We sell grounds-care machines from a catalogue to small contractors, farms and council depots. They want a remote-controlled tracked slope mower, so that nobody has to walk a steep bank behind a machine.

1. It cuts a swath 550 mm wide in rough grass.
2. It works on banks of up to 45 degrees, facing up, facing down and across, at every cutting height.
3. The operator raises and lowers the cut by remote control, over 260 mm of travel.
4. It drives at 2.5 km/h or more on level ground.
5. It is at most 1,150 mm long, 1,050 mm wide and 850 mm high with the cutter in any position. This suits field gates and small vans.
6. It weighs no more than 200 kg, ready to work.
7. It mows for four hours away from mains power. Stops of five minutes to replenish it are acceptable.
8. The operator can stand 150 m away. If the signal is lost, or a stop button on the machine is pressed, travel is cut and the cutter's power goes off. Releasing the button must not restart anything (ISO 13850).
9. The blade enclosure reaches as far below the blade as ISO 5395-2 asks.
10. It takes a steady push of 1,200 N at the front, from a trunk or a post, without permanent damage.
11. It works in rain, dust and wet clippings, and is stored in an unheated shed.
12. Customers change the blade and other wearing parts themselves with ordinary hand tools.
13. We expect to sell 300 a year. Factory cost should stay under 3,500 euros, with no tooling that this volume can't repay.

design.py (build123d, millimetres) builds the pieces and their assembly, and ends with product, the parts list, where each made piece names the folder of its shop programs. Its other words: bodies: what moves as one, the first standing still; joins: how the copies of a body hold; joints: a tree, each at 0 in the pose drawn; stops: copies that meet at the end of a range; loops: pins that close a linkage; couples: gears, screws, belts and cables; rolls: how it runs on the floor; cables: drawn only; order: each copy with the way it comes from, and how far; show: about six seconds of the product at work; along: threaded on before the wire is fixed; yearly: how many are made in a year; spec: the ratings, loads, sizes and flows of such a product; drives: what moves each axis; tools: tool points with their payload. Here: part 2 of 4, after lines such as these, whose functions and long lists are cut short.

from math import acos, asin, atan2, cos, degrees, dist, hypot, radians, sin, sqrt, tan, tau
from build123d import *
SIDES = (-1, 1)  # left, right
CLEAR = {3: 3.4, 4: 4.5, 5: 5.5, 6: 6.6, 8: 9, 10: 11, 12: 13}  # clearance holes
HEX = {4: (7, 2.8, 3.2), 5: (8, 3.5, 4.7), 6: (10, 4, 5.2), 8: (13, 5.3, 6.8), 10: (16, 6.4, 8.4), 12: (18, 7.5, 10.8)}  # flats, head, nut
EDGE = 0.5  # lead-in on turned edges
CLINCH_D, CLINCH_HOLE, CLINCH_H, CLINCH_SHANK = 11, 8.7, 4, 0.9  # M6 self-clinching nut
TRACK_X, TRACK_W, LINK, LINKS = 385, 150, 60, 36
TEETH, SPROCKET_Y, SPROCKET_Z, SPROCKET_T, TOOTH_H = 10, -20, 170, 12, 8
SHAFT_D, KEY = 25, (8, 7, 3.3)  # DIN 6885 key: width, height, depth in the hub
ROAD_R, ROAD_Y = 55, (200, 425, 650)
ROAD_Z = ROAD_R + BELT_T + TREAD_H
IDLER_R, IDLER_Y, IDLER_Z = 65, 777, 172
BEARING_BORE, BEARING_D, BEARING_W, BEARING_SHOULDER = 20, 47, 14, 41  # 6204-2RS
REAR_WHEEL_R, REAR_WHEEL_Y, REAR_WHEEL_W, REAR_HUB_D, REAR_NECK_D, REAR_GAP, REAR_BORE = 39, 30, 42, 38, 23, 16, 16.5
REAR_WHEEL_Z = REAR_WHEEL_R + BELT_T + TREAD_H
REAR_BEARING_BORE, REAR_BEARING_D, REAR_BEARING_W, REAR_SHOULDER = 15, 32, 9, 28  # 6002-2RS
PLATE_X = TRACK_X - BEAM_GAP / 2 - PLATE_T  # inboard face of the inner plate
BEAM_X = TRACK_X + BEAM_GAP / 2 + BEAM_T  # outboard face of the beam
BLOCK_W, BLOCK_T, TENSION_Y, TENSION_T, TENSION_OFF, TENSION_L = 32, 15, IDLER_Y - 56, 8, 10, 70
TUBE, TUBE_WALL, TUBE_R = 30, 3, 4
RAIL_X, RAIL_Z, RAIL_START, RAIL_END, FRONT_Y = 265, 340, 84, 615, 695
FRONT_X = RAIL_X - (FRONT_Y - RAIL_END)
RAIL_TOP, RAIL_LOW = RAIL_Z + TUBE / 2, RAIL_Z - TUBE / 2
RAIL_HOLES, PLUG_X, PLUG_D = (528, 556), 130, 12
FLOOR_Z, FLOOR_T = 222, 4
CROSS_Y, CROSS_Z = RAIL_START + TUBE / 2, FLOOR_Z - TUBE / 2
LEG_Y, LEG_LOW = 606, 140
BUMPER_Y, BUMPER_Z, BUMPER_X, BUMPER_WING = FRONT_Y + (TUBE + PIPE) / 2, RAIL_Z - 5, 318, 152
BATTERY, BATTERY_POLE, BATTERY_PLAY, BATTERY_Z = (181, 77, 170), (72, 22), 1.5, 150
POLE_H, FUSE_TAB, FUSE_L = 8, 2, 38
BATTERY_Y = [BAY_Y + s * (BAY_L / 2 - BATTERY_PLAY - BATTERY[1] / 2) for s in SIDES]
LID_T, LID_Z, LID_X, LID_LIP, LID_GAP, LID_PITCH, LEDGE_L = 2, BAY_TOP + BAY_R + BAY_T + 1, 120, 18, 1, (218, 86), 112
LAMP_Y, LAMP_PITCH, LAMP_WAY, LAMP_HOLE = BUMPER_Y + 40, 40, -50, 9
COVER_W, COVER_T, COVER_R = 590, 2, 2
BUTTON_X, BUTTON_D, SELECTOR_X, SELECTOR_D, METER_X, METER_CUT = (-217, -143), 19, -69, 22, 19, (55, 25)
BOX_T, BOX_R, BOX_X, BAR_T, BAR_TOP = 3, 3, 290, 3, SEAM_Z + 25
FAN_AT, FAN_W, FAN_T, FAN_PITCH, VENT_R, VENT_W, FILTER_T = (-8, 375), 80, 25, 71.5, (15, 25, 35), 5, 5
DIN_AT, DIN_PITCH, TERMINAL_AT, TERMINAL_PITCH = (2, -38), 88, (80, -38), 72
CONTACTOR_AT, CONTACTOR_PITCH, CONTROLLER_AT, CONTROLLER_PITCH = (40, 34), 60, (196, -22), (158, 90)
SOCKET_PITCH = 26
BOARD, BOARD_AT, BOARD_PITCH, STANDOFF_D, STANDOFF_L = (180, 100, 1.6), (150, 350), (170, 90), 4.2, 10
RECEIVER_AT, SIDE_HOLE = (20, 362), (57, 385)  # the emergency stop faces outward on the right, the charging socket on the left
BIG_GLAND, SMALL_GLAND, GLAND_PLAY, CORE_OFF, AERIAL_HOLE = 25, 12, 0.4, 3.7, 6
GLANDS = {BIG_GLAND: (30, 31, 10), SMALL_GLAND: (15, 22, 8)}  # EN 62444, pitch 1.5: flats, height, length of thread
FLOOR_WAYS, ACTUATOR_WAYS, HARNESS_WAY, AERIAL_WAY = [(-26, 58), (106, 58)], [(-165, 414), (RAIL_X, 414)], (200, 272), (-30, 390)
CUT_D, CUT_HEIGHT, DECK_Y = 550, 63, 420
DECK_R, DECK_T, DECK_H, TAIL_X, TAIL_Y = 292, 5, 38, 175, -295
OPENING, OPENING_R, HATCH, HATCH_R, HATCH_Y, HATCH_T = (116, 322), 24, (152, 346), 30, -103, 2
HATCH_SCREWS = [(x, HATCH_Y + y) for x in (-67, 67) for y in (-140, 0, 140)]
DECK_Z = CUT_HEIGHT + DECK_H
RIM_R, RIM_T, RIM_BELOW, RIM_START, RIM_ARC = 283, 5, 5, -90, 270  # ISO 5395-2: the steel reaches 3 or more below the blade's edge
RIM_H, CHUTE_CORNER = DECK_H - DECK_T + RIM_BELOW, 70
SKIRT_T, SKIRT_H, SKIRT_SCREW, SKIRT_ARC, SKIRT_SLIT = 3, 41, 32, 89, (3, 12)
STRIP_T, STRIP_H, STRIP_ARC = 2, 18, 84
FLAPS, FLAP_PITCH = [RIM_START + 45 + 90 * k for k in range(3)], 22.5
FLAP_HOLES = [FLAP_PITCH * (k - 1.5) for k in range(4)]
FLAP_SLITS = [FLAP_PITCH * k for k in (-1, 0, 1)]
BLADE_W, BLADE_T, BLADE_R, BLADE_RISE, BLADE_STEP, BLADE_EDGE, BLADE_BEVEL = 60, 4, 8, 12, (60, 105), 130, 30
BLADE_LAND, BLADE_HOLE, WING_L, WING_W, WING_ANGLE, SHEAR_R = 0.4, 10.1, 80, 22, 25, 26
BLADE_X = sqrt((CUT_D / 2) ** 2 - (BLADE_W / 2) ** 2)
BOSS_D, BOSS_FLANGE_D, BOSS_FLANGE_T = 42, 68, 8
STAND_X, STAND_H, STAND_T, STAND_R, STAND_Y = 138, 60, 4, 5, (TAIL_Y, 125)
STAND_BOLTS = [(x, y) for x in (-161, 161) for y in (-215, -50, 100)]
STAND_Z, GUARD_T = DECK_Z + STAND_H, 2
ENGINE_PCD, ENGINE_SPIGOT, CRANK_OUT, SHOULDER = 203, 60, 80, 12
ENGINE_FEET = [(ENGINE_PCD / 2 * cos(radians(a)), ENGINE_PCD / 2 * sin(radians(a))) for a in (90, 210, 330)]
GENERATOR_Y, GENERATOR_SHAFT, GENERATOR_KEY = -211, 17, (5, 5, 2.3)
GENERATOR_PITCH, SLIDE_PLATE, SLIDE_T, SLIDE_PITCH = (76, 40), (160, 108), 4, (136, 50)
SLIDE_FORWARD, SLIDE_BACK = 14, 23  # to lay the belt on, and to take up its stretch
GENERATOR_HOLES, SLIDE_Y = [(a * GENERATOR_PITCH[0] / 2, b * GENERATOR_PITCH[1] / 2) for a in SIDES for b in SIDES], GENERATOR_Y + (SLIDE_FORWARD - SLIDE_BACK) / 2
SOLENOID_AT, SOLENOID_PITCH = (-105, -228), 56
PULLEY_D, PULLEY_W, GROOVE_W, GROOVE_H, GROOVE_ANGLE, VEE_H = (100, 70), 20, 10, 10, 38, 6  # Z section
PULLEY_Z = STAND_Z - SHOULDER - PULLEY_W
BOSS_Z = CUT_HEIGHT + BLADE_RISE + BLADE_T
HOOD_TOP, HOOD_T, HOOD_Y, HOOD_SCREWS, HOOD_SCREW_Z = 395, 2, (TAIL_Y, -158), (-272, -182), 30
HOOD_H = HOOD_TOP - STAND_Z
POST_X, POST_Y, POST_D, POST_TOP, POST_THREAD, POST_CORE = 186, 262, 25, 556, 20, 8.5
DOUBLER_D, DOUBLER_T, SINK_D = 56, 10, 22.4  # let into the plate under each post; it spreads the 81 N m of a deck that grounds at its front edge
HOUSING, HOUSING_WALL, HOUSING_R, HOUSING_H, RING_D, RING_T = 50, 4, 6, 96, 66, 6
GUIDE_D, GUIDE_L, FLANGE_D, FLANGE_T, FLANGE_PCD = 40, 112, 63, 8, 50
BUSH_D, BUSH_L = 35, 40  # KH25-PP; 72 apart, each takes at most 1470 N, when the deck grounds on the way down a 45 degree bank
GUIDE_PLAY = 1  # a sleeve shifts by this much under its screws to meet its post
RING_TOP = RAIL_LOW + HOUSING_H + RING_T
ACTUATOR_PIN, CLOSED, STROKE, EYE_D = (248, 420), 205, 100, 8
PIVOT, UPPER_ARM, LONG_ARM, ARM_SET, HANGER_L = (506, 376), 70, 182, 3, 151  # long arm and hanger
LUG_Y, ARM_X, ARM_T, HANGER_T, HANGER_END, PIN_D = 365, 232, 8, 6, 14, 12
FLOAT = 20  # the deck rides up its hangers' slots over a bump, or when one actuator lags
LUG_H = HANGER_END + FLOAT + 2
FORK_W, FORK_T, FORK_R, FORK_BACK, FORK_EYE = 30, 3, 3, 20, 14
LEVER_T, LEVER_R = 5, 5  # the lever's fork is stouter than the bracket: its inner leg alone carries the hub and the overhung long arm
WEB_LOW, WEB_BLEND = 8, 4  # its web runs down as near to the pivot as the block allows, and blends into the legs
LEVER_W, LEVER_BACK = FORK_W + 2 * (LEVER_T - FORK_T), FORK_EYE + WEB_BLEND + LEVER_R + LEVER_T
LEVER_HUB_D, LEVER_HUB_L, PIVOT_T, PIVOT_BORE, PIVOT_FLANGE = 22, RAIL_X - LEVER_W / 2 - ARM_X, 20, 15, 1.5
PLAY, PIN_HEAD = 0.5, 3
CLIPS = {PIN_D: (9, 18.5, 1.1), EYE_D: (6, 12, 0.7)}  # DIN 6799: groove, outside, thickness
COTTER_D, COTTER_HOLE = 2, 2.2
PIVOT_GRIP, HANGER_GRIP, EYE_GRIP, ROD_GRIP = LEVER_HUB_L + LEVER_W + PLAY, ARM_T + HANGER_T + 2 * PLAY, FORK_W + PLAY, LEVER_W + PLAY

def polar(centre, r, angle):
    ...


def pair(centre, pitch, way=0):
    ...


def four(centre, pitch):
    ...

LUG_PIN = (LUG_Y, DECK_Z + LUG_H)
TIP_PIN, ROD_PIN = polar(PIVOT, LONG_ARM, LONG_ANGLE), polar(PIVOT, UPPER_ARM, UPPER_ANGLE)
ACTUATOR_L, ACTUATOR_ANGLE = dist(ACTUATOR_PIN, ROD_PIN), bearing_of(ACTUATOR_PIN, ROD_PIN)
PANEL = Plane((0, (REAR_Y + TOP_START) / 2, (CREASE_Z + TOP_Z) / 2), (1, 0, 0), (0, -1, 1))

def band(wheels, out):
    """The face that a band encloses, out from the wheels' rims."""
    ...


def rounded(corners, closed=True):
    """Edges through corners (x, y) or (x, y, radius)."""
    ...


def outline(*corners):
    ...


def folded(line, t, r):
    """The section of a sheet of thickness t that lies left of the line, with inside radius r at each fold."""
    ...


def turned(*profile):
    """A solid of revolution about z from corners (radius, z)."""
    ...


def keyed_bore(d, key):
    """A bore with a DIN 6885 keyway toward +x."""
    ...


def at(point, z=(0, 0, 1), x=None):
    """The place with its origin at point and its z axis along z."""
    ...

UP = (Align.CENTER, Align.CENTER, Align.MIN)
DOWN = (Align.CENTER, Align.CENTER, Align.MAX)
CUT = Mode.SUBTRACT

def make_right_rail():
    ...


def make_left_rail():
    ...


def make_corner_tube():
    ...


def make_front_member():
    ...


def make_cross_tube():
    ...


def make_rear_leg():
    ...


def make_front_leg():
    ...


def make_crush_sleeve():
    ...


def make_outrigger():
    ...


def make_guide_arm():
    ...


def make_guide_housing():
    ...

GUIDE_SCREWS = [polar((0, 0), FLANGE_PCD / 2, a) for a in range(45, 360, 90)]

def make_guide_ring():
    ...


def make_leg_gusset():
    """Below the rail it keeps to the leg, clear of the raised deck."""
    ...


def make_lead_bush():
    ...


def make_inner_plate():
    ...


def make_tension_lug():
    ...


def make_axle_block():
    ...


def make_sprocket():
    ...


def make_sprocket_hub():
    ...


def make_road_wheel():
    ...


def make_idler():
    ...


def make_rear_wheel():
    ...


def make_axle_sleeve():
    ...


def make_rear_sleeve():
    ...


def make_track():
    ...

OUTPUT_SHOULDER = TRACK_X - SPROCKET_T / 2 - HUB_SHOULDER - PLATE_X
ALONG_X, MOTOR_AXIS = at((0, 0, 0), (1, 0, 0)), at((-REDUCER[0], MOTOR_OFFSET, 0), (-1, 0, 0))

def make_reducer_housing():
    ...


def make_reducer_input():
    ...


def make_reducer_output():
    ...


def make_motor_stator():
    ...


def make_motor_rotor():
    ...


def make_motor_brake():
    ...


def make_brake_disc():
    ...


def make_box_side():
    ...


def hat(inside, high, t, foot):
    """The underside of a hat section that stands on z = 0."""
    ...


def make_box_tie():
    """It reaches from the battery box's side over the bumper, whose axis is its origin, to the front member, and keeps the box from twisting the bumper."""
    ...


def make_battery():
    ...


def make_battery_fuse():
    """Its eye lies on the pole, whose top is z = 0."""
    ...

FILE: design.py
def make_din_rail():  # EN 60715, 35 x 7.5
    with BuildPart() as rail:
        extrude(Plane.YZ * folded([(-17.5, 6.5), (-13.5, 6.5), (-13.5, 0), (13.5, 0), (13.5, 6.5), (17.5, 6.5)], 1, 0.5), DIN_PITCH / 2 + 8, both=True)
        with Locations(*pair((0, 0), DIN_PITCH)):
            Hole(CLEAR[4] / 2)
    return rail.part


def make_breaker():
    with BuildPart() as breaker:
        half = [(17, 3), (40, 3), (40, 48), (22.5, 48), (22.5, 72), (4, 72), (4, 80)]
        grip = [(17.6, 7.5), (17.6, 6.4), (17, 6.4)]
        extrude(Plane.YZ * outline(*grip, *half, *[(-y, z) for y, z in (grip + half)[::-1]]), 8.9, both=True)
    return breaker.part


def make_terminal_block():
    with BuildPart() as block:
        Box(36, TERMINAL_PITCH + 12, 3, align=UP)
        Box(36, TERMINAL_PITCH - 14, 24, align=UP)
        with Locations((0, 0, 24)), GridLocations(18, 11, 2, 5):
            Hole(3.5, 4)
        with Locations(*pair((0, 0), TERMINAL_PITCH, 90)):
            Hole(CLEAR[4] / 2)
    return block.part


def coil_switch(d, high, pitch, screw):
    """A round coil on a slotted foot, with two studs on its cap."""
    with BuildPart() as switch:
        with BuildSketch():
            SlotOverall(pitch + 14, 20)
            with Locations(*pair((0, 0), pitch)):
                SlotOverall(CLEAR[screw] + 2, CLEAR[screw], mode=CUT)
        extrude(amount=2)
        Cylinder(d / 2, high - 14, align=UP)
        with Locations((0, 0, high - 14)):
            Box(d - 2, d - 2, 14, align=UP)
            with Locations(*pair((0, 0), 22)):
                Cylinder(3, 28, align=UP)
    return switch.part


def make_contactor():
    return coil_switch(42, 58, CONTACTOR_PITCH, 4)


def make_starter_solenoid():
    return coil_switch(38, 50, SOLENOID_PITCH, 6)


def make_motor_controller():
    long, wide = CONTROLLER_PITCH[0] - 16, CONTROLLER_PITCH[1] + 16
    with BuildPart() as controller:
        Box(long + 28, wide, 3, align=UP)
        Box(long, wide, 38, align=UP)
        with Locations((20, 0, 38)), GridLocations(8, 0, 12, 1):
            Box(2.5, wide - 6, 10, align=UP)
        with Locations((-long / 2 + 14, 0, 38)), GridLocations(0, 16, 1, 6):
            Cylinder(4, 8, align=UP)
        with Locations((-long / 2 + 30, 0, 38)), GridLocations(0, SOCKET_PITCH, 1, 4):  # sockets for the receiver, the key input and both brakes
            Box(8, 14, 8, align=UP)
        with GridLocations(*CONTROLLER_PITCH, 2, 2):
            Hole(CLEAR[4] / 2)
    return controller.part


def make_receiver():
    with BuildPart() as receiver:
        Box(47, 26, 15, align=UP)
        fillet(receiver.edges().filter_by(Axis.Z), 3)
    return receiver.part


def make_fan():
    with BuildPart() as fan:
        with BuildSketch():
            RectangleRounded(FAN_W, FAN_W, 4)
            Circle(38, mode=CUT)
            with GridLocations(FAN_PITCH, FAN_PITCH, 2, 2):
                Circle(4 / 2, mode=CUT)
        extrude(amount=FAN_T)
        Cylinder(16, FAN_T - 2, align=UP)
        Box(FAN_W - 2, 3, 3, align=UP)
        with Locations((0, 0, 13)), PolarLocations(25, 7):
            Box(21, 18, 1.2, rotation=(40, 0, 0))
    return fan.part


def make_vent_filter():
    with BuildPart() as guard:
        with BuildSketch():
            RectangleRounded(FAN_W, FAN_W, 4)
            with GridLocations(FAN_PITCH, FAN_PITCH, 2, 2):
                Circle(CLEAR[4] / 2, mode=CUT)
        extrude(amount=FILTER_T)
        with Locations((0, 0, 0), (0, 0, FILTER_T)):
            Cylinder(38, 2, mode=CUT)
    return guard.part


def grommet_for(t, hole):
    b, g = hole / 2 - 2, hole / 2
    with BuildPart() as grommet:
        add(turned((b, -2.5), (g + 1.2, -2.5, 1), (g + 1.2, 0), (g, 0), (g, t), (g + 2.5, t), (g + 2.5, t + 2.5, 1.5), (b, t + 2.5)))
    return grommet.part


def gland(d, *cables):
    """A cable gland that bears on z = 0, its thread toward -z; its insert grips each cable (x, y, diameter)."""
    flats, high, length = GLANDS[d]
    with BuildPart() as part:
        add(hexagon(flats, 0.16 * high))
        with Locations((0, 0, 0.3 * high)):
            add(hexagon(flats, 0.42 * high))
        add(turned((0, -length), (d / 2, -length), (d / 2, 0.7 * high), (0.48 * flats, 0.7 * high), (0.48 * flats, high, 0.18 * flats), (0, high)))
        for x, y, cable in cables:
            with Locations((x, y)):
                Hole(cable / 2 + 0.1)
    return part.part


CORES = four((0, 0), (2 * CORE_OFF, 2 * CORE_OFF))


def make_harness_gland():
    return gland(BIG_GLAND, *[(*p, 6) for p in CORES])


def make_motor_gland():
    return gland(BIG_GLAND, (-CORE_OFF, -CORE_OFF, 5), (CORE_OFF, -CORE_OFF, 5), (0, CORE_OFF, 4))


def make_actuator_gland():
    return gland(SMALL_GLAND, (0, 0, 5))


def make_frame_plug():
    r = PLUG_D / 2
    with BuildPart() as plug:
        add(turned((0, 3), (r + 1.5, 3, 2.5), (r + 1.5, 0), (r, 0), (r, -TUBE_WALL), (r + 0.6, -TUBE_WALL), (r - 1, -6), (0, -6)))
    return plug.part


# Panel devices: the panel's face is z = 0.
def make_power_button():
    with BuildPart() as button:
        add(turned((0, 2.6), (7.5, 2.6), (7.5, 1.5), (8.2, 1.5), (8.2, 2.2), (10.5, 2.2), (12, 0.6), (12, 0), (BUTTON_D / 2, 0), (BUTTON_D / 2, -18), (8, -18), (8, -32), (0, -32)))
    return button.part


def make_light_button():
    with BuildPart() as button:
        add(turned((0, -1), (8.2, -1), (8.2, 2.2), (10.5, 2.2), (12, 0.6), (12, 0), (BUTTON_D / 2, 0), (BUTTON_D / 2, -18), (8, -18), (8, -32), (0, -32)))
    return button.part


def make_light_lens():
    with BuildPart() as lens:
        add(turned((0, -1), (8.2, -1), (8.2, 3, 1), (0, 3)))
    return lens.part


def make_selector():
    with BuildPart() as selector:
        add(turned((0, 4), (12, 4), (12, 9), (14.5, 9, 1.5), (14.5, 0), (SELECTOR_D / 2, 0), (SELECTOR_D / 2, -16), (9.5, -16), (9.5, -34), (0, -34)))
    return selector.part


def make_selector_knob():
    with BuildPart() as knob:
        with Locations((0, 0, 4)):
            Cylinder(12, 7, align=UP)
        with BuildSketch(Plane.XY.offset(11)):
            RectangleRounded(7, 23, 2.5)
        extrude(amount=11, taper=4)
    return knob.part


def make_stop_button():  # struck from the side, at the rear corner
    with BuildPart() as stop:
        add(turned((0, 30), (20, 28, 5), (20, 18), (10, 16), (10, 8), (14.5, 8), (14.5, 0), (SELECTOR_D / 2, 0), (SELECTOR_D / 2, -16), (9.5, -16), (9.5, -36), (0, -36)))
    return stop.part


def make_charge_socket():
    with BuildPart() as socket:
        add(turned((0, 8), (11, 8, 1.5), (11, 2), (13, 2), (13, 0), (SELECTOR_D / 2, 0), (SELECTOR_D / 2, -10), (6, -10), (6, -14), (0, -14)))
    return socket.part


def make_battery_meter():
    w, h = METER_CUT[0] - 0.4, METER_CUT[1] - 0.4
    with BuildPart() as meter:
        with BuildSketch():
            RectangleRounded(60, 30, 1.5)
        extrude(amount=3)
        with BuildSketch():
            RectangleRounded(w, h, 1.5)
        extrude(amount=-24)
        with Locations((0, 0, 3)):
            Box(41, 9, 1.5, align=DOWN, mode=CUT)
            with Locations((0, -8.5), (14, -8.5)):
                Cylinder(2, 0.6, align=UP)
        for s in SIDES:
            extrude(Plane.XZ * outline((s * w / 2, -COVER_T), (s * (w / 2 + 0.7), -COVER_T), (s * w / 2, -10)), 4, both=True)
    return meter.part


def make_meter_display():
    with BuildPart() as display:
        with Locations((0, 0, 1.5)):
            Box(41, 9, 1, align=UP)
    return display.part


def panel_nut(d, high=3):
    with BuildPart() as nut:
        with BuildSketch():
            RegularPolygon(d / 2 + 2, 6, major_radius=False)
            Circle(d / 2, mode=CUT)
        extrude(amount=high)
    return nut.part


def make_work_lamp():
    with BuildPart() as lamp:
        Box(LAMP_PITCH + 16, 24, 8, align=UP)
        with BuildSketch(Plane.XZ.offset(18)):
            with Locations((0, 28)):
                RectangleRounded(150, 42, 6)
        extrude(amount=-42)
        with Locations((0, -18, 28)), GridLocations(10, 0, 13, 1):
            Box(5, 14, 44, mode=CUT)
        with Locations(*pair((0, 0), LAMP_PITCH)):
            Cylinder(6 / 2, 12, align=UP, mode=CUT)
    return lamp.part


def make_lamp_lens():
    with BuildPart() as lens:
        with BuildSketch(Plane.XZ.offset(-24)):
            with Locations((0, 28)):
                RectangleRounded(142, 34, 4)
        extrude(amount=-3)
    return lens.part


HANDSET_TILT, HANDSET = 22, (162, 128, 42)
HANDSET_LEAN = Rot(-HANDSET_TILT, 0, 0)


def make_transmitter():
    """It lies on its carrying handle and on its lower edge, which is the x axis."""
    w, long, t = HANDSET
    with BuildPart() as case:
        with BuildSketch(Plane.XZ):
            add(outline((-w / 2, 0, 8), (w / 2, 0, 8), (w / 2, t - 2, 9), (30, t + 9, 20), (-30, t + 9, 20), (-w / 2, t - 2, 9)))
        extrude(amount=long)
        fillet(case.faces().sort_by(Axis.Y)[0].edges(), 5)
        with BuildSketch(Plane.XZ.offset(long - 26)):
            with Locations((0, t / 2 + 9)):
                RectangleRounded(68, t + 10, 12)
        extrude(amount=34, taper=4)
        fillet(case.faces().sort_by(Axis.Y)[0].edges(), 5)
        with Locations((0, -long - 8, t / 2 + 11)):
            Box(42, 1.6, 22, mode=CUT)
        for s in SIDES:
            with Locations((s * 50, 48 - long, t - 6)):
                Cylinder(24, 10, align=UP)
                Cylinder(3, 24, align=UP)
            with Locations((s * 58, 16 - long, t - 6)):
                Cylinder(2, 22, align=UP)
            with Locations(at((s * (w / 2 - 10), 8 - long, t - 16), (s * 0.6, -0.8, 0), (0, 0, 1))):
                Cylinder(2.2, 26, align=UP)
    grip = -(long - 8) * cos(radians(HANDSET_TILT))
    top = -grip * tan(radians(HANDSET_TILT)) + 3
    handle = Plane.XZ.offset(-grip) * Wire(rounded([(-48, top), (-48, 3, 12), (48, 3, 12), (48, top)], closed=False))
    with BuildPart() as handset:
        with BuildSketch(Plane(handle @ 0, z_dir=handle % 0)):
            Circle(3)
        sweep(path=handle)
        with Locations(*[(s * 48, grip, top + 3) for s in SIDES]):
            Cylinder(7, 16, align=DOWN)
        with Locations(HANDSET_LEAN):
            add(case.part)
    return handset.part


# ---------------------------------------------------------------- deck; its pieces stand about the blade's axis

def make_deck_plate():
    corner = CHUTE_CORNER + RIM_T
    with BuildPart() as deck:
        with BuildSketch():
            Circle(DECK_R)
            add(outline((-DECK_R, 0), (-DECK_R, TAIL_Y + corner, 10), (corner - DECK_R, TAIL_Y, 10), (TAIL_X, TAIL_Y, 10), (TAIL_X, 0)))
            with Locations((0, HATCH_Y)):  # the way to belt and pulleys
                RectangleRounded(*OPENING, OPENING_R, mode=CUT)
            for holes, d in ((HATCH_SCREWS, 5), (STAND_BOLTS, CLEAR[8]), (pair((0, POST_Y - DECK_Y), 2 * POST_X), DOUBLER_D + 0.2)):
                with Locations(*holes):
                    Circle(d / 2, mode=CUT)
        extrude(amount=-DECK_T)
    return deck.part


def make_belt_hatch():
    with BuildPart() as hatch:
        with BuildSketch():
            with Locations((0, HATCH_Y)):
                RectangleRounded(*HATCH, HATCH_R)
            Circle(BOSS_D / 2 + 2, mode=CUT)
            with Locations(*HATCH_SCREWS):
                Circle(CLEAR[5] / 2, mode=CUT)
        extrude(amount=-HATCH_T)
    return hatch.part


def radial(r, z, angles):
    return [Rot(0, 0, a) * at((r, 0, z), (1, 0, 0)) for a in angles]


RIM_ANGLES = [flap + a for flap in FLAPS for a in FLAP_HOLES]


def make_deck_rim():
    r, h = RIM_R + RIM_T, RIM_H / 2
    with BuildPart() as rim:
        revolve(Plane.XZ.rotated((0, 0, RIM_START)) * outline((RIM_R, -h), (r, -h), (r, h), (RIM_R, h)), Axis.Z, RIM_ARC)
        with Locations(*radial(r + 1, 0, RIM_ANGLES)):
            Hole(5 / 2, 2 * RIM_T)
    return rim.part


def make_chute_wall():
    """It closes the rim round a pocket at the left rear, open below: the clippings run out along it and drop behind the cut."""
    r = RIM_R + RIM_T
    with BuildPart() as wall:
        extrude(folded([(-r, 0), (-r, CHUTE_CORNER - r), (CHUTE_CORNER - r, -r), (0, -r)], RIM_T, RIM_T + 1), RIM_H / 2, both=True)
    return wall.part


def curved_strip(r, t, low, high, arc):
    """A strip round the rim, centred on +x, with its screw holes at z = 0."""
    with BuildPart() as strip:
        revolve(Plane.XZ.rotated((0, 0, -arc / 2)) * outline((r, low), (r + t, low), (r + t, high), (r, high)), Axis.Z, arc)
        with Locations(*radial(r + t + 1, 0, FLAP_HOLES)):
            Hole(CLEAR[5] / 2, t + 2)
    return strip.part


def make_skirt():
    with BuildPart() as skirt:
        add(curved_strip(RIM_R + RIM_T, SKIRT_T, -SKIRT_SCREW, SKIRT_H - SKIRT_SCREW, SKIRT_ARC))
        with Locations(*radial(RIM_R + RIM_T, -SKIRT_SCREW, FLAP_SLITS)):
            Box(SKIRT_SLIT[0], 2 * SKIRT_SLIT[1], 4 * SKIRT_T, mode=CUT)
    return skirt.part


def make_clamp_strip():
    return curved_strip(RIM_R + RIM_T + SKIRT_T, STRIP_T, -STRIP_H / 2, STRIP_H / 2, STRIP_ARC)


def make_deck_lug():
    with BuildPart() as lug:
        with BuildSketch(Plane.YZ):
            add(outline((-22, 0), (22, 0), (13, LUG_H + 14, 14), (-13, LUG_H + 14, 14)))
            with Locations((0, LUG_H)):
                Circle(PIN_D / 2 + 0.15, mode=CUT)
        extrude(amount=ARM_T)
    return lug.part


STAND_NUTS = pair(SOLENOID_AT, SOLENOID_PITCH, 90) + four((0, SLIDE_Y), SLIDE_PITCH)


def make_engine_stand():
    with BuildPart() as stand:
        with BuildSketch(Plane.XZ.offset(-STAND_Y[0])):
            add(folded(hat(STAND_X - STAND_T, STAND_H - STAND_T, STAND_T, TAIL_X - STAND_X), STAND_T, STAND_R))
        extrude(amount=STAND_Y[0] - STAND_Y[1])
        with BuildSketch():
            for holes, d in (([(0, 0)], ENGINE_SPIGOT + 0.4), (ENGINE_FEET + STAND_BOLTS, CLEAR[8]), (STAND_NUTS, CLINCH_HOLE)):
                with Locations(*holes):
                    Circle(d / 2)
            with Locations((0, SLIDE_Y)):  # the generator's shaft and bolt heads travel in this window
                RectangleRounded(GENERATOR_PITCH[0] + 20, GENERATOR_PITCH[1] + 20 + SLIDE_FORWARD + SLIDE_BACK, 8)
            with Locations(*pair((0, POST_Y - DECK_Y), 2 * POST_X)):  # room for the guide housings at full lift
                RectangleRounded(HOUSING + 10, HOUSING + 10, 8)
        extrude(amount=STAND_H, mode=CUT)
        with Locations(*[at((0, y, HOOD_SCREW_Z), (1, 0, 0)) for y in HOOD_SCREWS]):
            Hole(CLINCH_HOLE / 2)
    return stand.part


def make_generator_plate():
    """It slides on the stand to tension the belt; its screws stand clear of the generator and are tightened from above."""
    with BuildPart() as plate:
        with BuildSketch():
            RectangleRounded(*SLIDE_PLATE, 6)
            Circle(20, mode=CUT)
            with Locations(*GENERATOR_HOLES):
                Circle(CLEAR[8] / 2, mode=CUT)
            with GridLocations(*SLIDE_PITCH, 2, 2):
                SlotCenterToCenter(SLIDE_FORWARD + SLIDE_BACK, CLEAR[6], rotation=90, mode=CUT)
        extrude(amount=SLIDE_T)
    return plate.part


def make_belt_guard():
    x, z = STAND_X - STAND_T, STAND_H - STAND_T
    with BuildPart() as guard:
        extrude(Plane.XZ * outline((-x, 0.5), (x, 0.5), (x, z, STAND_R + 1), (-x, z, STAND_R + 1)), GUARD_T / 2, both=True)
    return guard.part


def make_hood():
    with BuildPart() as hood:
        extrude(Plane.YZ * folded([(HOOD_Y[1], HOOD_H - 30), (HOOD_Y[1], HOOD_H), (HOOD_Y[0], HOOD_H), (HOOD_Y[0], 1)], HOOD_T, HOOD_T), STAND_X, both=True)
        with BuildSketch(Plane.XZ.offset(-HOOD_Y[0])):
            with Locations((0, HOOD_H / 2)), GridLocations(20, 76, 11, 2):
                SlotOverall(60, 7, rotation=90)
        extrude(amount=-HOOD_T, mode=CUT)
    return hood.part


HOOD_LOW, HOOD_WAY = HOOD_SCREW_Z - STAND_H - 12, (-215, 195)


def make_hood_side():
    with BuildPart() as side:
        with BuildSketch(Plane.YZ):
            add(outline((HOOD_Y[0], HOOD_LOW, 5), (HOOD_Y[1], HOOD_LOW, 5), (HOOD_Y[1], HOOD_H, 2 * HOOD_T), (HOOD_Y[0], HOOD_H, 2 * HOOD_T)))
            with Locations(*[(y, HOOD_SCREW_Z - STAND_H) for y in HOOD_SCREWS]):
                Circle(CLEAR[6] / 2, mode=CUT)
            with Locations((sum(HOOD_Y) / 2, 70)), GridLocations(18, 0, 6, 1):
                SlotOverall(80, 7, rotation=90, mode=CUT)
            with Locations(HOOD_WAY):
                Circle((BIG_GLAND + GLAND_PLAY) / 2, mode=CUT)
        extrude(amount=HOOD_T)
    return side.part


BLADE_LINE = [(-BLADE_X, 0), (-BLADE_STEP[1], 0), (-BLADE_STEP[0], BLADE_RISE), (BLADE_STEP[0], BLADE_RISE), (BLADE_STEP[1], 0), (BLADE_X, 0)]
WING_ROOT = BLADE_W / 2 - WING_W


def make_blade(ground=True):
    """It turns clockwise seen from above: the end at +x cuts toward -y."""
    knee, low = -BLADE_W / 2, BLADE_LAND
    with BuildPart() as blade:
        extrude(Plane.XZ * folded(BLADE_LINE, BLADE_T, BLADE_R), BLADE_W / 2, both=True)
        with BuildSketch():
            Circle(BLADE_HOLE / 2)  # centres the blade on its bolt
            with Locations(*pair((0, 0), 2 * SHEAR_R)):
                Circle(CLEAR[6] / 2)
            with PolarLocations(0, 2):
                add(outline((BLADE_X - WING_L - 50, BLADE_W / 2), (BLADE_X - WING_L - 14, WING_ROOT - 6, 10), (BLADE_X - WING_L, WING_ROOT - 6, 4), (BLADE_X - WING_L, BLADE_W / 2)))
                add(outline((BLADE_X - WING_L, WING_ROOT - 1), (BLADE_X, WING_ROOT - 1), (BLADE_X, BLADE_W / 2), (BLADE_X - WING_L, BLADE_W / 2)))
        extrude(amount=2 * BLADE_RISE, mode=CUT)
        for half in (Rot(0, 0, 0), Rot(0, 0, 180)):
            wing = folded([(WING_ROOT - 2, 0), (WING_ROOT + 3, 0), polar((WING_ROOT + 3, 0), WING_W - 1, WING_ANGLE)], BLADE_T, BLADE_R)
            extrude(half * (Plane.YZ.offset(BLADE_X - WING_L) * wing), WING_L)
            if ground:
                bevel = outline((knee, low), (knee + BLADE_T / tan(radians(BLADE_BEVEL)), BLADE_T + low), (knee, BLADE_T + low))
                extrude(half * (Plane.YZ.offset(BLADE_X - BLADE_EDGE) * bevel), BLADE_EDGE, mode=CUT)
    return blade.part


BOSS_L = PULLEY_Z - BOSS_Z


def make_blade_hub():
    f, r = BOSS_FLANGE_D / 2, BOSS_D / 2
    with BuildPart() as hub:
        add(turned((0, 0), (f - EDGE, 0), (f, EDGE), (f, BOSS_FLANGE_T - EDGE), (f - EDGE, BOSS_FLANGE_T), (r, BOSS_FLANGE_T), (r, BOSS_L - EDGE), (r - EDGE, BOSS_L), (0, BOSS_L)))
        with Locations((0, 0, BOSS_L), at((0, 0, 0), (0, 0, -1))):
            CounterSinkHole(SHAFT_D / 2, SHAFT_D / 2 + EDGE, BOSS_L, 90)
        extrude(keyed_bore(SHAFT_D, KEY), BOSS_L, mode=CUT)
        with Locations(*pair((0, 0), 2 * SHEAR_R)):
            Hole(6 / 2)
    return hub.part


def groove_half(depth):
    return GROOVE_W / 2 - depth * tan(radians(GROOVE_ANGLE / 2))


def pulley(d, bore, key):
    r, mid = d / 2 - 1, PULLEY_W / 2
    with BuildPart() as part:
        add(turned((0, 0), (r - EDGE, 0), (r, EDGE), (r, mid - groove_half(0)), (r - GROOVE_H, mid - groove_half(GROOVE_H)), (r - GROOVE_H, mid + groove_half(GROOVE_H)),
                   (r, mid + groove_half(0)), (r, PULLEY_W - EDGE), (r - EDGE, PULLEY_W), (0, PULLEY_W)))
        with Locations((0, 0, PULLEY_W), at((0, 0, 0), (0, 0, -1))):
            CounterSinkHole(bore / 2, bore / 2 + EDGE, PULLEY_W, 90)
        extrude(keyed_bore(bore, key), PULLEY_W, mode=CUT)
    return part.part


def make_engine_pulley():
    return pulley(PULLEY_D[0], SHAFT_D, KEY)


def make_generator_pulley():
    return pulley(PULLEY_D[1], GENERATOR_SHAFT, GENERATOR_KEY)


def make_v_belt():
    wheels = [((0, 0), PULLEY_D[0] / 2 - 1), ((0, GENERATOR_Y), PULLEY_D[1] / 2 - 1)]
    path = band(wheels, 0).outer_wire()
    with BuildPart() as belt:
        with BuildSketch(Plane(path @ 0, x_dir=(0, 0, 1), z_dir=path % 0)) as section:
            inward = 1 if section.workplanes[0].y_dir.dot(path.center() - path @ 0) > 0 else -1
            add(outline((-groove_half(0), 0), (groove_half(0), 0), (groove_half(VEE_H), inward * VEE_H), (-groove_half(VEE_H), inward * VEE_H)))
        sweep(path=path)
    return belt.part


def make_generator():
    with BuildPart() as generator:
        add(turned((11.03, 0), (55, 0), (55, 14), (52, 14), (52, 106), (55, 106), (55, 124, 4), (0, 124), (0, 108), (36, 108), (36, 16), (11.03, 16)))
        with Locations((0, 0, 60)), PolarLocations(53, 24):
            Box(5, 3, 92)
        with Locations((0, 0, 124)):  # rectifier and regulator
            Box(80, 64, 18, align=UP)
            with GridLocations(9, 0, 9, 1):
                Box(2.5, 64, 28, align=UP)
        with Locations(*GENERATOR_HOLES):
            Cylinder(8 / 2, 15, align=UP, mode=CUT)
    return generator.part


GENERATOR_SHOULDER = SHOULDER + SLIDE_T
GENERATOR_END = 1 - GENERATOR_SHOULDER - PULLEY_W


def make_generator_rotor():
    r, end, shoulder = GENERATOR_SHAFT / 2 - 0.01, GENERATOR_END, -GENERATOR_SHOULDER
    with BuildPart() as rotor:
        add(turned((3, end), (r - EDGE, end), (r, end + EDGE), (r, shoulder), (11, shoulder), (11, 16.2), (35, 16.2), (35, 100), (11, 100), (11, 107.8), (0, 107.8), (0, end + 18), (3, end + 18)))
        with Locations((GENERATOR_SHAFT / 2 + 2 - GENERATOR_KEY[1], 0, shoulder - PULLEY_W / 2)):
            Box(GENERATOR_KEY[1], GENERATOR_KEY[0], 14, align=(Align.MIN, Align.CENTER, Align.CENTER), mode=CUT)
    return rotor.part


# The engine's mounting face is z = 0 and its cylinder points forward
def make_engine_block():
    with BuildPart() as block:
        add(turned((15.03, -3), (ENGINE_SPIGOT / 2, -3), (ENGINE_SPIGOT / 2, 0), (88, 0), (94, 50), (97, 50), (97, 58), (92, 58), (88, 130, 20), (15.03, 130), (15.03, 112), (76, 112), (76, 14), (15.03, 14)))
        with Locations(*ENGINE_FEET):
            Cylinder(19, 22, align=UP)
            Cylinder(8 / 2, 19, align=UP, mode=CUT)
        with Locations(at((0, 80, 78), (0, 1, 0))):
            Cylinder(44, 100, align=UP)
            with Locations(*[(0, 0, 26 + 9 * k) for k in range(8)]):
                Box(116, 96, 3)
            with Locations((0, 0, 100)):
                Box(112, 96, 44, align=UP)
                Box(84, 76, 68, align=UP)
        with Locations(at((56, 204, 100), (1, 0, 0))):  # spark plug cap
            Cylinder(8, 30, align=UP)
        with Locations((-96, -52, 36)):  # starter motor
            Cylinder(27, 92, align=UP)
        with Locations(at((-52, 170, 85), (-1, 0, 0))):  # carburettor
            Cylinder(20, 70, align=UP)
        with Locations((-112, 150, 62)):
            Box(40, 70, 70, align=UP)
    return block.part


def make_crankshaft():
    r = SHAFT_D / 2 - 0.01
    with BuildPart() as crank:
        add(turned((5, -CRANK_OUT), (r - 1, -CRANK_OUT), (r, 1 - CRANK_OUT), (r, -SHOULDER), (15, -SHOULDER), (15, 14.2), (24, 14.2), (24, 45), (55, 45), (55, 85), (24, 85), (24, 111.8), (15, 111.8),
                   (15, 138), (82, 138), (82, 168), (30, 168), (24, 215), (0, 215), (0, 32 - CRANK_OUT), (5, 32 - CRANK_OUT)))
        with Locations((0, 0, 168)), PolarLocations(62, 16):  # cooling fan on the flywheel
            Box(34, 2.5, 24, align=UP, rotation=(0, 0, 20))
        with Locations((SHAFT_D / 2 + 3 - KEY[1], 0, -SHOULDER - 31)):
            Box(KEY[1], KEY[0], 56, align=(Align.MIN, Align.CENTER, Align.CENTER), mode=CUT)
    return crank.part


SHROUD_LOW = 130
SHROUD_LINE = [(120, SHROUD_LOW), (120, 208, 34), (96, 232, 8), (80, 258), (75, 271, 5)]

def make_engine_shroud():
    with BuildPart() as shroud:
        add(turned((0, SHROUD_LOW), *SHROUD_LINE, (0, 271)))
        with BuildSketch(Plane.XY.offset(SHROUD_LOW)):
            add(outline((-92, 50), (92, 50), (62, 232, 30), (-62, 232, 30)))
        with BuildSketch(Plane.XY.offset(190)):
            add(outline((-84, 50), (84, 50), (52, 214, 30), (-52, 214, 30)))
        loft(ruled=True)
        add(turned((0, SHROUD_LOW), (60, SHROUD_LOW), (60, 134), (108, 134), (108, 206), (92, 229), (77, 256), (72, 267), (0, 267)), mode=CUT)
        with BuildSketch(Plane.XY.offset(260)):  # air inlets in the recoil housing's top and side
            with PolarLocations(50, 29, -78, 348):
                Rectangle(28, 4.5)
        extrude(amount=15, mode=CUT)
        with Locations((0, 0, 239), (0, 0, 251)), PolarLocations(88, 28):
            Box(26, 13, 8.5, mode=CUT)
        with Locations((0, 0, 271)):
            Cylinder(29, 1.5, align=UP)
    return shroud.part


def make_starter_grip():
    with BuildPart() as grip:
        with Locations(Plane((103, -96, 247), (0.83, -0.42, -0.36), (0.33, -0.17, 0.93))):
            Box(96, 18, 15)
            fillet(grip.edges(), 4)
        with Locations(at((102, -94, 246), (-0.72, 0.69, -0.08))):
            Cylinder(8, 62, align=UP)
        add(turned((0, SHROUD_LOW), *SHROUD_LINE, (0, 271)), mode=CUT)
    return grip.part


def make_fuel_tank():
    filler = (-102, -106)
    with BuildPart() as tank:
        with BuildSketch(Plane.XY.offset(SHROUD_LOW)):
            add(outline((-138, -45, 8), (-138, -152, 36), (138, -152, 36), (138, -45, 8)))
        extrude(amount=88)
        fillet(tank.edges().group_by(Axis.Z)[-1], 6)
        with BuildSketch(Plane.XY.offset(SHROUD_LOW + 40)):  # seam
            add(outline((-141, -45, 8), (-141, -155, 39), (141, -155, 39), (141, -45, 8)))
        extrude(amount=4)
        with Locations((*filler, 210)):
            Cylinder(22, 14, align=UP)
        with BuildSketch(Plane.XY.offset(224)):  # filler cap
            with Locations(filler):
                Circle(28)
                with PolarLocations(31, 10):
                    Circle(5, mode=CUT)
        extrude(amount=18)
        add(turned((0, SHROUD_LOW), *SHROUD_LINE, (0, 271)), mode=CUT)
    return tank.part


def make_air_cleaner():
    knob = (-128, 70)
    with BuildPart() as cleaner:
        with BuildSketch(Plane.XY.offset(132)):
            add(outline((-166, 14, 24), (-108, 14, 20), (-103, 70, 40), (-84, 134, 14), (-162, 134, 26)))
        extrude(amount=104)
        fillet(cleaner.edges().group_by(Axis.Z)[-1], 12)
        with BuildSketch(Plane.XY.offset(170)):
            add(outline((-169, 11, 27), (-108, 11, 20), (-103, 70, 40), (-84, 137, 14), (-165, 137, 29)))
        extrude(amount=6)
        with Locations((*knob, 236)):
            Cylinder(8, 10, align=UP)
        with BuildSketch(Plane.XY.offset(246)):
            with Locations(knob):
                Circle(18)
                with PolarLocations(21, 6):
                    Circle(6, mode=CUT)
        extrude(amount=11)
        add(turned((0, SHROUD_LOW), *SHROUD_LINE, (0, 271)), mode=CUT)
    return cleaner.part


def make_muffler():
    with BuildPart() as muffler:
        with BuildSketch(Plane.XZ.offset(-84)):
            add(outline((94, 50, 8), (160, 50, 14), (160, 150, 24), (112, 184, 24), (94, 184, 6)))
        extrude(amount=-131)
        chamfer([e for face in muffler.faces().filter_by(Axis.Y) for e in face.edges()], 4)
        with Locations((160, 150, 100)), GridLocations(0, 14, 1, 7):
            Box(4, 6, 64, mode=CUT)
        with Locations(at((56, 200, 70), (1, 0, 0))):
            Cylinder(8, 40, align=UP)
    return muffler.part


def make_dipstick():
    with BuildPart() as dipstick:
        path = Plane.XZ.offset(60) * Wire(rounded([(50, 40), (165, 40, 40), (165, 222)], closed=False))
        with BuildSketch(Plane(path @ 0, z_dir=path % 0)):
            Circle(5)
        sweep(path=path)
        with Locations((165, -60, 222)):
            Box(56, 12, 10)
        add(turned((0, 0), (88, 0), (94, 50), (0, 50)), mode=CUT)
    return dipstick.part


# ---------------------------------------------------------------- lift

POST_L = POST_TOP - DECK_Z


def make_post():
    r = POST_D / 2
    with BuildPart() as post:
        add(turned((0, 0), (r - EDGE, 0), (r, EDGE), (r, POST_L - 1), (r - 1, POST_L), (0, POST_L)))
        with Locations(at((0, 0, 0), (0, 0, -1))):
            Hole(10 / 2, POST_THREAD)
            Hole(POST_CORE / 2, POST_THREAD + 6)
    return post.part


def make_post_doubler():
    with BuildPart() as doubler:
        Cylinder(DOUBLER_D / 2, DOUBLER_T, align=DOWN)
        CounterSinkHole(CLEAR[10] / 2, SINK_D / 2, DOUBLER_T, 90)
    return doubler.part


def make_guide_sleeve():
    """The underside of its flange is z = 0."""
    b, r, f, end = BUSH_D / 2, GUIDE_D / 2, FLANGE_D / 2, FLANGE_T - GUIDE_L
    with BuildPart() as sleeve:
        add(turned((b + EDGE, end), (r - EDGE, end), (r, end + EDGE), (r, 0), (f, 0), (f, FLANGE_T - EDGE), (f - EDGE, FLANGE_T), (b + EDGE, FLANGE_T), (b, FLANGE_T - EDGE), (b, end + EDGE)))
        with Locations(*[(*p, FLANGE_T) for p in GUIDE_SCREWS]):
            Hole((5 + GUIDE_PLAY) / 2, FLANGE_T)
    return sleeve.part


def make_guide_bush():
    b, r = POST_D / 2 + 0.03, BUSH_D / 2 + 0.02
    with BuildPart() as bush:
        add(turned((b + EDGE, 0), (r, 0, 1), (r, BUSH_L, 1), (b + EDGE, BUSH_L), (b, BUSH_L - EDGE), (b, EDGE)))
    return bush.part


def fork(width, back, t, r, low, high, side):
    """A channel along z, open toward +y, with the middle of its legs on y = 0; side is the outline of a leg."""
    w = width / 2
    with BuildPart() as channel:
        with BuildSketch(Plane.XY.offset(low)):
            add(folded([(-w, width), (-w, -back), (w, -back), (w, width)], t, r))
        extrude(amount=high - low)
        extrude(Plane.YZ * side, width, both=True, mode=Mode.INTERSECT)
    return channel.part


FORK_FLAT = FORK_T + FORK_R + 2 - FORK_BACK
BRACKET_H = ACTUATOR_PIN[1] - RAIL_TOP


def make_actuator_bracket():
    h, r = BRACKET_H, 11
    with BuildPart() as bracket:
        add(fork(FORK_W, FORK_BACK, FORK_T, FORK_R, 0, h + r, outline((-FORK_BACK, 0), (18, 0), (r, h + r, r), (FORK_FLAT, h + r, 9), (FORK_FLAT, h - 7), (-FORK_BACK, h - 7))))
        with Locations(at((0, 0, h), (1, 0, 0))):
            Hole(EYE_D / 2)
    return bracket.part


def make_lever_fork():
    r, h = FORK_EYE, UPPER_ARM
    leg = outline((-LEVER_BACK, WEB_LOW), (-r, WEB_LOW, WEB_BLEND), (-r, -r, r), (r, -r, r), (r, h / 2), (11, h + 11, 11), (-r, h + 11, 6), (-r, h + 3), (-LEVER_BACK, h + 3))
    with BuildPart() as lever:
        add(fork(LEVER_W, LEVER_BACK, LEVER_T, LEVER_R, -r, h + r, leg))
        with Locations(at((0, 0, 0), (1, 0, 0))):
            Hole(PIN_D / 2)
        with Locations(at((0, 0, h), (1, 0, 0))):
            Hole(EYE_D / 2)
    return lever.part


def make_lever_hub():
    r, b = LEVER_HUB_D / 2 - 0.1, PIN_D / 2 + 0.1
    with BuildPart() as hub:
        add(turned((b, 0), (r, 0), (r, LEVER_HUB_L - EDGE), (r - EDGE, LEVER_HUB_L), (b, LEVER_HUB_L)))
    return hub.part


def link(length, t, ends, holes):
    """A flat link along y, of thickness t along x."""
    with BuildPart() as part:
        with BuildSketch(Plane.YZ):
            add(band([((0, 0), ends[0]), ((length, 0), ends[1])], 0))
            for y, d in zip((0, length), holes):
                with Locations((y, 0)):
                    Circle(d / 2, mode=CUT)
        extrude(amount=t)
    return part.part


def make_lever_arm():
    return link(LONG_ARM, ARM_T, (21, 14), (LEVER_HUB_D + 0.1, PIN_D + 0.3))


def make_hanger():
    with BuildPart() as hanger:
        add(link(HANGER_L, HANGER_T, (HANGER_END, HANGER_END), (PIN_D, PIN_D)))
        with BuildSketch(Plane.YZ):
            with Locations((HANGER_L - FLOAT / 2, 0)):
                SlotCenterToCenter(FLOAT, PIN_D + 0.3)
        extrude(amount=HANGER_T, mode=CUT)
    return hanger.part


def make_pivot_block():
    h = PIVOT[1] - RAIL_TOP
    with BuildPart() as block:
        with BuildSketch(Plane.YZ):
            add(outline((-22, -h), (22, -h), (12.5, 14.5, 14), (-12.5, 14.5, 14)))
            Circle(PIVOT_BORE / 2, mode=CUT)
        extrude(amount=PIVOT_T / 2, both=True)
    return block.part


def make_pivot_bush():
    b, r = PIN_D / 2 + 0.015, PIVOT_BORE / 2 + 0.02
    with BuildPart() as bush:
        add(turned((b, -8.5), (r, -8.5), (r, 0), (9, 0), (9, PIVOT_FLANGE), (b, PIVOT_FLANGE)))
    return bush.part


def pin_profile(d, grip, grooved=True):
    """From the tip to the head, which bears on z = 0."""
    r, head, (groove, _, t) = d / 2 - 0.03, d / 2 + 2.5, CLIPS[d]
    end = -grip - (t + 0.05 + 3 if grooved else COTTER_HOLE + 3)
    seat = [(r, end + 3), (groove / 2, end + 3), (groove / 2, -grip), (r, -grip)] * grooved
    return [(r - EDGE, end), (r, end + EDGE), *seat, (r, 0), (head, 0), (head, PIN_HEAD - EDGE), (head - EDGE, PIN_HEAD)]


def pin(d, grip, grooved=True):
    """A headed pin with a groove for an E-clip, or a cross hole for a spring cotter."""
    profile = pin_profile(d, grip, grooved)
    with BuildPart() as part:
        add(turned((0, profile[0][1]), *profile, (0, PIN_HEAD)))
        if not grooved:
            with Locations(at((0, 0, -grip - COTTER_HOLE / 2), (0, 1, 0))):
                Hole(COTTER_HOLE / 2)
    return part.part


def make_pivot_pin():
    return pin(PIN_D, PIVOT_GRIP)


def make_hanger_pin():
    return pin(PIN_D, HANGER_GRIP)


def make_actuator_pin():
    return pin(EYE_D, ROD_GRIP)


def make_bracket_pin():
    return pin(EYE_D, EYE_GRIP, grooved=False)


# The actuator lies along y from its rear eye; its rod's origin is the front eye.
ALONG_Y, ROD_L, NUT_L = at((0, 0, 0), (0, 1, 0)), 160, 14


def make_actuator_body():
    with BuildPart() as body:
        with BuildSketch(Plane.XZ.offset(-15)):
            add(outline((-20.5, -19, 12), (20.5, -19, 12), (20.5, 57, 20), (-20.5, 57, 20)))
        extrude(amount=-28)
        fillet(body.faces().sort_by(Axis.Y)[0].edges(), 2)
        with BuildSketch(Plane.XZ.offset(-43)):
            RectangleRounded(30, 32, 8)
        extrude(amount=-132)
        with Locations(ALONG_Y):
            add(turned((0, -9), (9, -9), (10.5, -7), (10.5, 15), (0, 15)))
            add(turned((0, CLOSED - ROD_L), (12.1, CLOSED - ROD_L), (12.1, CLOSED - ROD_L + STROKE + NUT_L), (10.05, CLOSED - ROD_L + STROKE + NUT_L), (10.05, 176), (0, 176)), mode=CUT)
        with Locations(at((0, 43, 37), (0, 1, 0))):  # motor
            add(turned((0, 0), (19, 0), (19, 56, 3), (6, 56), (6, 59), (0, 59)))
        with Locations(*[at((x, 15, z), (0, -1, 0)) for x, z in ((0, 51), (-14, -11), (14, -11))]):
            Hole(3, 2)
        with Locations(ALONG_X):
            Hole(EYE_D / 2 + 0.05)
    return body.part


def make_actuator_rod():
    with BuildPart() as rod:
        with Locations(ALONG_Y):
            add(turned((0, -ROD_L), (12, -ROD_L), (12, NUT_L - ROD_L), (10, NUT_L - ROD_L), (10, 7), (8, 9), (0, 9)))
        with Locations(ALONG_X):
            Hole(EYE_D / 2 + 0.05)
    return rod.part


# ---------------------------------------------------------------- standard parts

def shank(d, length):
    return turned((0, 0), (d / 2, 0), (d / 2, 0.6 - length), (d / 2 - 0.6, -length), (0, -length))


def hexagon(flats, high):
    with BuildPart() as part:
        with BuildSketch():
            RegularPolygon(flats / 2, 6, major_radius=False)
        extrude(amount=high)
        add(turned((0, 0), (flats / 2, 0), (0.58 * flats, 0.06 * flats), (0.58 * flats, high - 0.06 * flats), (flats / 2, high), (0, high)), mode=Mode.INTERSECT)
    return part.part


def hex_bolt(d, length):
    with BuildPart() as bolt:
        add(hexagon(*HEX[d][:2]))
        add(shank(d, length))
    return bolt.part


def hex_nut(d, insert=0):
    flats, _, high = HEX[d]
    with BuildPart() as nut:
        add(hexagon(flats, high))
        if insert:
            with Locations((0, 0, high)):
                Cone(0.47 * flats, 0.4 * flats, insert, align=UP)
        Hole(d / 2)
    return nut.part


def round_head(d, length, head, high):
    with BuildPart() as screw:
        add(turned((0, 0), (head / 2, 0), (head / 2, 0.3 * high), (0.3 * head, high, 0.4 * head), (0, high)))
        add(shank(d, length))
        with BuildSketch(Plane.XY.offset(high)):
            RegularPolygon(0.3 * d, 6, major_radius=False)
        extrude(amount=-0.6 * high, mode=CUT)
    return screw.part


def cap_screw(d, length, head):
    with BuildPart() as screw:
        Cylinder(head / 2, d, align=UP)
        add(shank(d, length))
        with BuildSketch(Plane.XY.offset(d)):
            RegularPolygon(0.38 * d, 6, major_radius=False)
        extrude(amount=-d / 2, mode=CUT)
    return screw.part


def countersunk(d, length, head):
    with BuildPart() as screw:
        add(turned((0, 0), (head / 2, 0), (d / 2, (d - head) / 2), (d / 2, -length), (0, -length)))
        with BuildSketch():
            RegularPolygon(0.3 * d, 6, major_radius=False)
        extrude(amount=-2, mode=CUT)
    return screw.part


def ring(bore, d, high):
    with BuildPart() as part:
        Cylinder(d / 2, high, align=UP)
        Hole(bore / 2)
    return part.part


def clinch_nut():
    with BuildPart() as nut:
        add(turned((3, -CLINCH_SHANK), (CLINCH_HOLE / 2, -CLINCH_SHANK), (CLINCH_HOLE / 2, 0), (CLINCH_D / 2, 0), (CLINCH_D / 2, CLINCH_H), (3, CLINCH_H)))
    return nut.part


def e_clip(d):
    groove, outside, t = CLIPS[d]
    with BuildPart() as clip:
        add(ring(groove, outside, t))
        Box(outside, 0.85 * groove, t, align=(Align.MIN, Align.CENTER, Align.MIN), mode=CUT)
    return clip.part


def make_spring_cotter():
    """Its straight leg lies along x through the pin; the other springs round the pin."""
    hump = (EYE_D + COTTER_D) / 2 - 0.04
    path = Wire(rounded([(-14, 0), (22, 0, 4.5), (22, 10, 4.5), (12, 10, 4), (5.5, 2.4, 2), (0, hump / cos(radians(35)), hump), (-5.5, 2.4, 2), (-13, 6)], closed=False))
    with BuildPart() as cotter:
        with BuildSketch(Plane(path @ 0, z_dir=path % 0)):
            Circle(COTTER_D / 2)
        sweep(path=path)
    return cotter.part


def parallel_key(key, length):
    with BuildPart() as part:
        Box(key[1], key[0], length, align=(Align.MAX, Align.CENTER, Align.CENTER))
    return part.part


# ---------------------------------------------------------------- assembly

if __name__ == "__main__":
    def across(x, y, z, s):
        """On side s at that distance from the middle, z pointing outboard."""
        return at((s * x, y, z), (s, 0, 0), (0, 1, 0))

    def inboard(x, y, z, s):
        return at((s * x, y, z), (-s, 0, 0), (0, 1, 0))

    def plate(x, t, s, y=0, z=0):
        """A plate that fills x to x + t on side s."""
        return Pos(x if s > 0 else -x - t, y, z)

    def flip(s):
        return Rot(0, 90 - 90 * s, 0)

    def floor(point, lift=0):
        return Pos(*point, FLOOR_Z + lift)

    def wall(point, y=RAIL_START, way=1):
        return at((point[0], y, point[1]), (0, way, 0))

    def deck(x=0, y=0, z=DECK_Z):
        return Pos(x, DECK_Y + y, z)

    below = Rot(180, 0, 0)
    upright = Rot(90, 0, 0)
    rightward = Rot(0, 0, -90)
    axles = [(s, y, ROAD_Z) for s in SIDES for y in ROAD_Y] + [(s, IDLER_Y, IDLER_Z) for s in SIDES]
    wheel_places = [across(TRACK_X, y, z, s) for s, y, z in axles]
    rear_places = [across(TRACK_X, REAR_WHEEL_Y, REAR_WHEEL_Z, s) for s in SIDES]
    halves, rear_halves = [[p * turn for p in places for turn in (Rot(0, 0, 0), below)] for places in (wheel_places, rear_places)]
    tensioners = [(s, x, way) for s in SIDES for x, way in ((PLATE_X, -1), (BEAM_X, 1))]
    gearmotors = [Pos(s * PLATE_X, SPROCKET_Y, SPROCKET_Z) * flip(s) for s in SIDES]
    sprocket_hubs = [g * ALONG_X * Pos(0, 0, OUTPUT_SHOULDER) for g in gearmotors]
    engine, generator = deck(z=STAND_Z), deck(0, GENERATOR_Y, STAND_Z + SLIDE_T)
    rim_z = DECK_Z - DECK_T - RIM_H / 2
    guides = [Pos(s * POST_X, POST_Y, RING_TOP) for s in SIDES]
    post_feet = [Pos(s * POST_X, POST_Y, DECK_Z - DOUBLER_T) * below for s in SIDES]
    actuators = [Pos(s * RAIL_X, *ACTUATOR_PIN) * Rot(ACTUATOR_ANGLE, 0, 0) for s in SIDES]
    pivot_pins, eye_pins = [[across(RAIL_X + LEVER_W / 2, *p, s) for s in SIDES] for p in (PIVOT, ROD_PIN)]
    hanger_pins = [across(ARM_X + ARM_T, *p, s) for s in SIDES for p in (TIP_PIN, LUG_PIN)]
    bracket_pins = [across(RAIL_X + FORK_W / 2, *ACTUATOR_PIN, s) for s in SIDES]
    bumper = Pos(0, BUMPER_Y, BUMPER_Z)
    lamp = Pos(0, LAMP_Y, LID_Z + LID_T)
    on_panel = lambda x, z=0: PANEL.location * Pos(x, 0, z)
    nut_behind = lambda t: Pos(0, 0, -t) * below
    board = wall(BOARD_AT, RAIL_START - STANDOFF_L, -1)
    motor_ways = [at((*p, FLOOR_Z - FLOOR_T), (0, 0, -1), (-1, 0, 0)) for p in FLOOR_WAYS]
    hood_way = across(STAND_X + HOOD_T, DECK_Y + HOOD_WAY[0], STAND_Z + HOOD_WAY[1], 1)
    hood_screws = [across(STAND_X + HOOD_T, DECK_Y + y, DECK_Z + HOOD_SCREW_Z, s) for s in SIDES for y in HOOD_SCREWS]
    stand_screws = [engine * Pos(*p) for p in STAND_NUTS]
    left_hole, right_hole = [across(BOX_X + BOX_T, *SIDE_HOLE, s) for s in SIDES]
    batteries = [Pos(0, y, BATTERY_Z) * Rot(0, 0, turn) for y, turn in zip(BATTERY_Y, (0, 180))]
    fuses = [b * Pos(s * BATTERY_POLE[0], BATTERY_POLE[1], BATTERY[2] + POLE_H) * rightward for b, s in zip(batteries, SIDES)]

    corner_tube, rear_leg, front_leg, outrigger = make_corner_tube(), make_rear_leg(), make_front_leg(), make_outrigger()
    guide_arm, guide_housing, guide_ring, gusset = make_guide_arm(), make_guide_housing(), make_guide_ring(), make_leg_gusset()
    inner_plate, tension_lug, axle_block, box_side = make_inner_plate(), make_tension_lug(), make_axle_block(), make_box_side()
    road_wheel, idler, sleeve, track, sprocket, sprocket_hub = make_road_wheel(), make_idler(), make_axle_sleeve(), make_track(), make_sprocket(), make_sprocket_hub()
    reducer, output, stator, rotor, brake = make_reducer_housing(), make_reducer_output(), make_motor_stator(), make_motor_rotor(), make_motor_brake()
    pinion, brake_disc, m5x16, m4x50, m6x10 = make_reducer_input(), make_brake_disc(), cap_screw(5, 16, 8.5), cap_screw(4, 50, 7), round_head(6, 10, 10.5, 3.3)
    deck_lug, skirt, strip, guard, hood_side = make_deck_lug(), make_skirt(), make_clamp_strip(), make_belt_guard(), make_hood_side()
    post, guide_sleeve, guide_bush, bracket, pivot_block, pivot_bush = make_post(), make_guide_sleeve(), make_guide_bush(), make_actuator_bracket(), make_pivot_block(), make_pivot_bush()
    lever_fork, lever_hub, lever_arm, hanger, actuator, rod = make_lever_fork(), make_lever_hub(), make_lever_arm(), make_hanger(), make_actuator_body(), make_actuator_rod()
    pivot_pin, hanger_pin, eye_pin, big_clip, small_clip = make_pivot_pin(), make_hanger_pin(), make_actuator_pin(), e_clip(PIN_D), e_clip(EYE_D)
    box_tie, lead_bush, battery_fuse, m5x8_bolt = make_box_tie(), make_lead_bush(), make_battery_fuse(), hex_bolt(5, 8)
    battery, breaker, button_nut, selector_nut = make_battery(), make_breaker(), panel_nut(BUTTON_D), panel_nut(SELECTOR_D)
    harness_gland, motor_gland, actuator_gland, big_nut, small_nut = make_harness_gland(), make_motor_gland(), make_actuator_gland(), panel_nut(BIG_GLAND, 5), panel_nut(SMALL_GLAND, 4)
    clinch, crush_sleeve, doubler, m5x8, post_bolt = clinch_nut(), make_crush_sleeve(), make_post_doubler(), round_head(5, 8, 9.5, 2.75), countersunk(10, 25, SINK_D)
    inner_ring, outer_ring, frame_grommet = ring(BEARING_BORE, 28.6, BEARING_W), ring(28.8, BEARING_D, BEARING_W), grommet_for(BOX_T, PLUG_D)
    rear_wheel, rear_sleeve, vent_filter, bracket_pin, cotter = make_rear_wheel(), make_rear_sleeve(), make_vent_filter(), make_bracket_pin(), make_spring_cotter()
    rear_inner_ring, rear_outer_ring = ring(REAR_BEARING_BORE, 20.5, REAR_BEARING_W), ring(20.7, REAR_BEARING_D, REAR_BEARING_W)
    m12_lock, m10_lock, m8_lock, m4_lock, m8_nut = hex_nut(12, 3.6), hex_nut(10, 3), hex_nut(8, 2.4), hex_nut(4, 1.8), hex_nut(8)
    m12x100, m12x130, m10x100, m10x25 = hex_bolt(12, 100), hex_bolt(12, 130), hex_bolt(10, 100), hex_bolt(10, 25)
    m8x70, m8x45, m8x20, m8x16, m6x16, m6x12 = hex_bolt(8, TENSION_L), hex_bolt(8, 45), hex_bolt(8, 20), hex_bolt(8, 16), hex_bolt(6, 16), hex_bolt(6, 12)
    m5x10, guide_screw = round_head(5, 10, 9.5, 2.75), round_head(5, 16, 9.5, 2.75)
    m4x8, m4x16, m3x6 = round_head(4, 8, 8, 3.1), round_head(4, 16, 8, 3.1), round_head(3, 6, 5.6, 2.4)
    washer6, end_washer, standoff, sprocket_key = ring(6.4, 12, 1.6), ring(11, 34, 3), ring(3, STANDOFF_D, STANDOFF_L), parallel_key(KEY, 32)

    assembly = Compound(children=[
        Pos(-PLATE_X, CROSS_Y, CROSS_Z) * rightward * make_cross_tube(),  # Cross tube-1
        *[Pos(s * RAIL_X, CROSS_Y, FLOOR_Z) * upright * rear_leg for s in SIDES],  # Rear leg
        Pos(-RAIL_X, RAIL_START, RAIL_Z) * make_left_rail(),  # Left rail-1
        Pos(RAIL_X, RAIL_START, RAIL_Z) * make_right_rail(),  # Right rail-1
        *[Pos(s * RAIL_X, RAIL_END, RAIL_Z) * flip(s) * Rot(0, 0, 45) * corner_tube for s in SIDES],  # Corner tube
        Pos(FRONT_X, FRONT_Y, RAIL_Z) * Rot(0, 0, 90) * make_front_member(),  # Front member-1
        *[Pos(s * RAIL_X, LEG_Y, LEG_LOW) * upright * front_leg for s in SIDES],  # Front leg
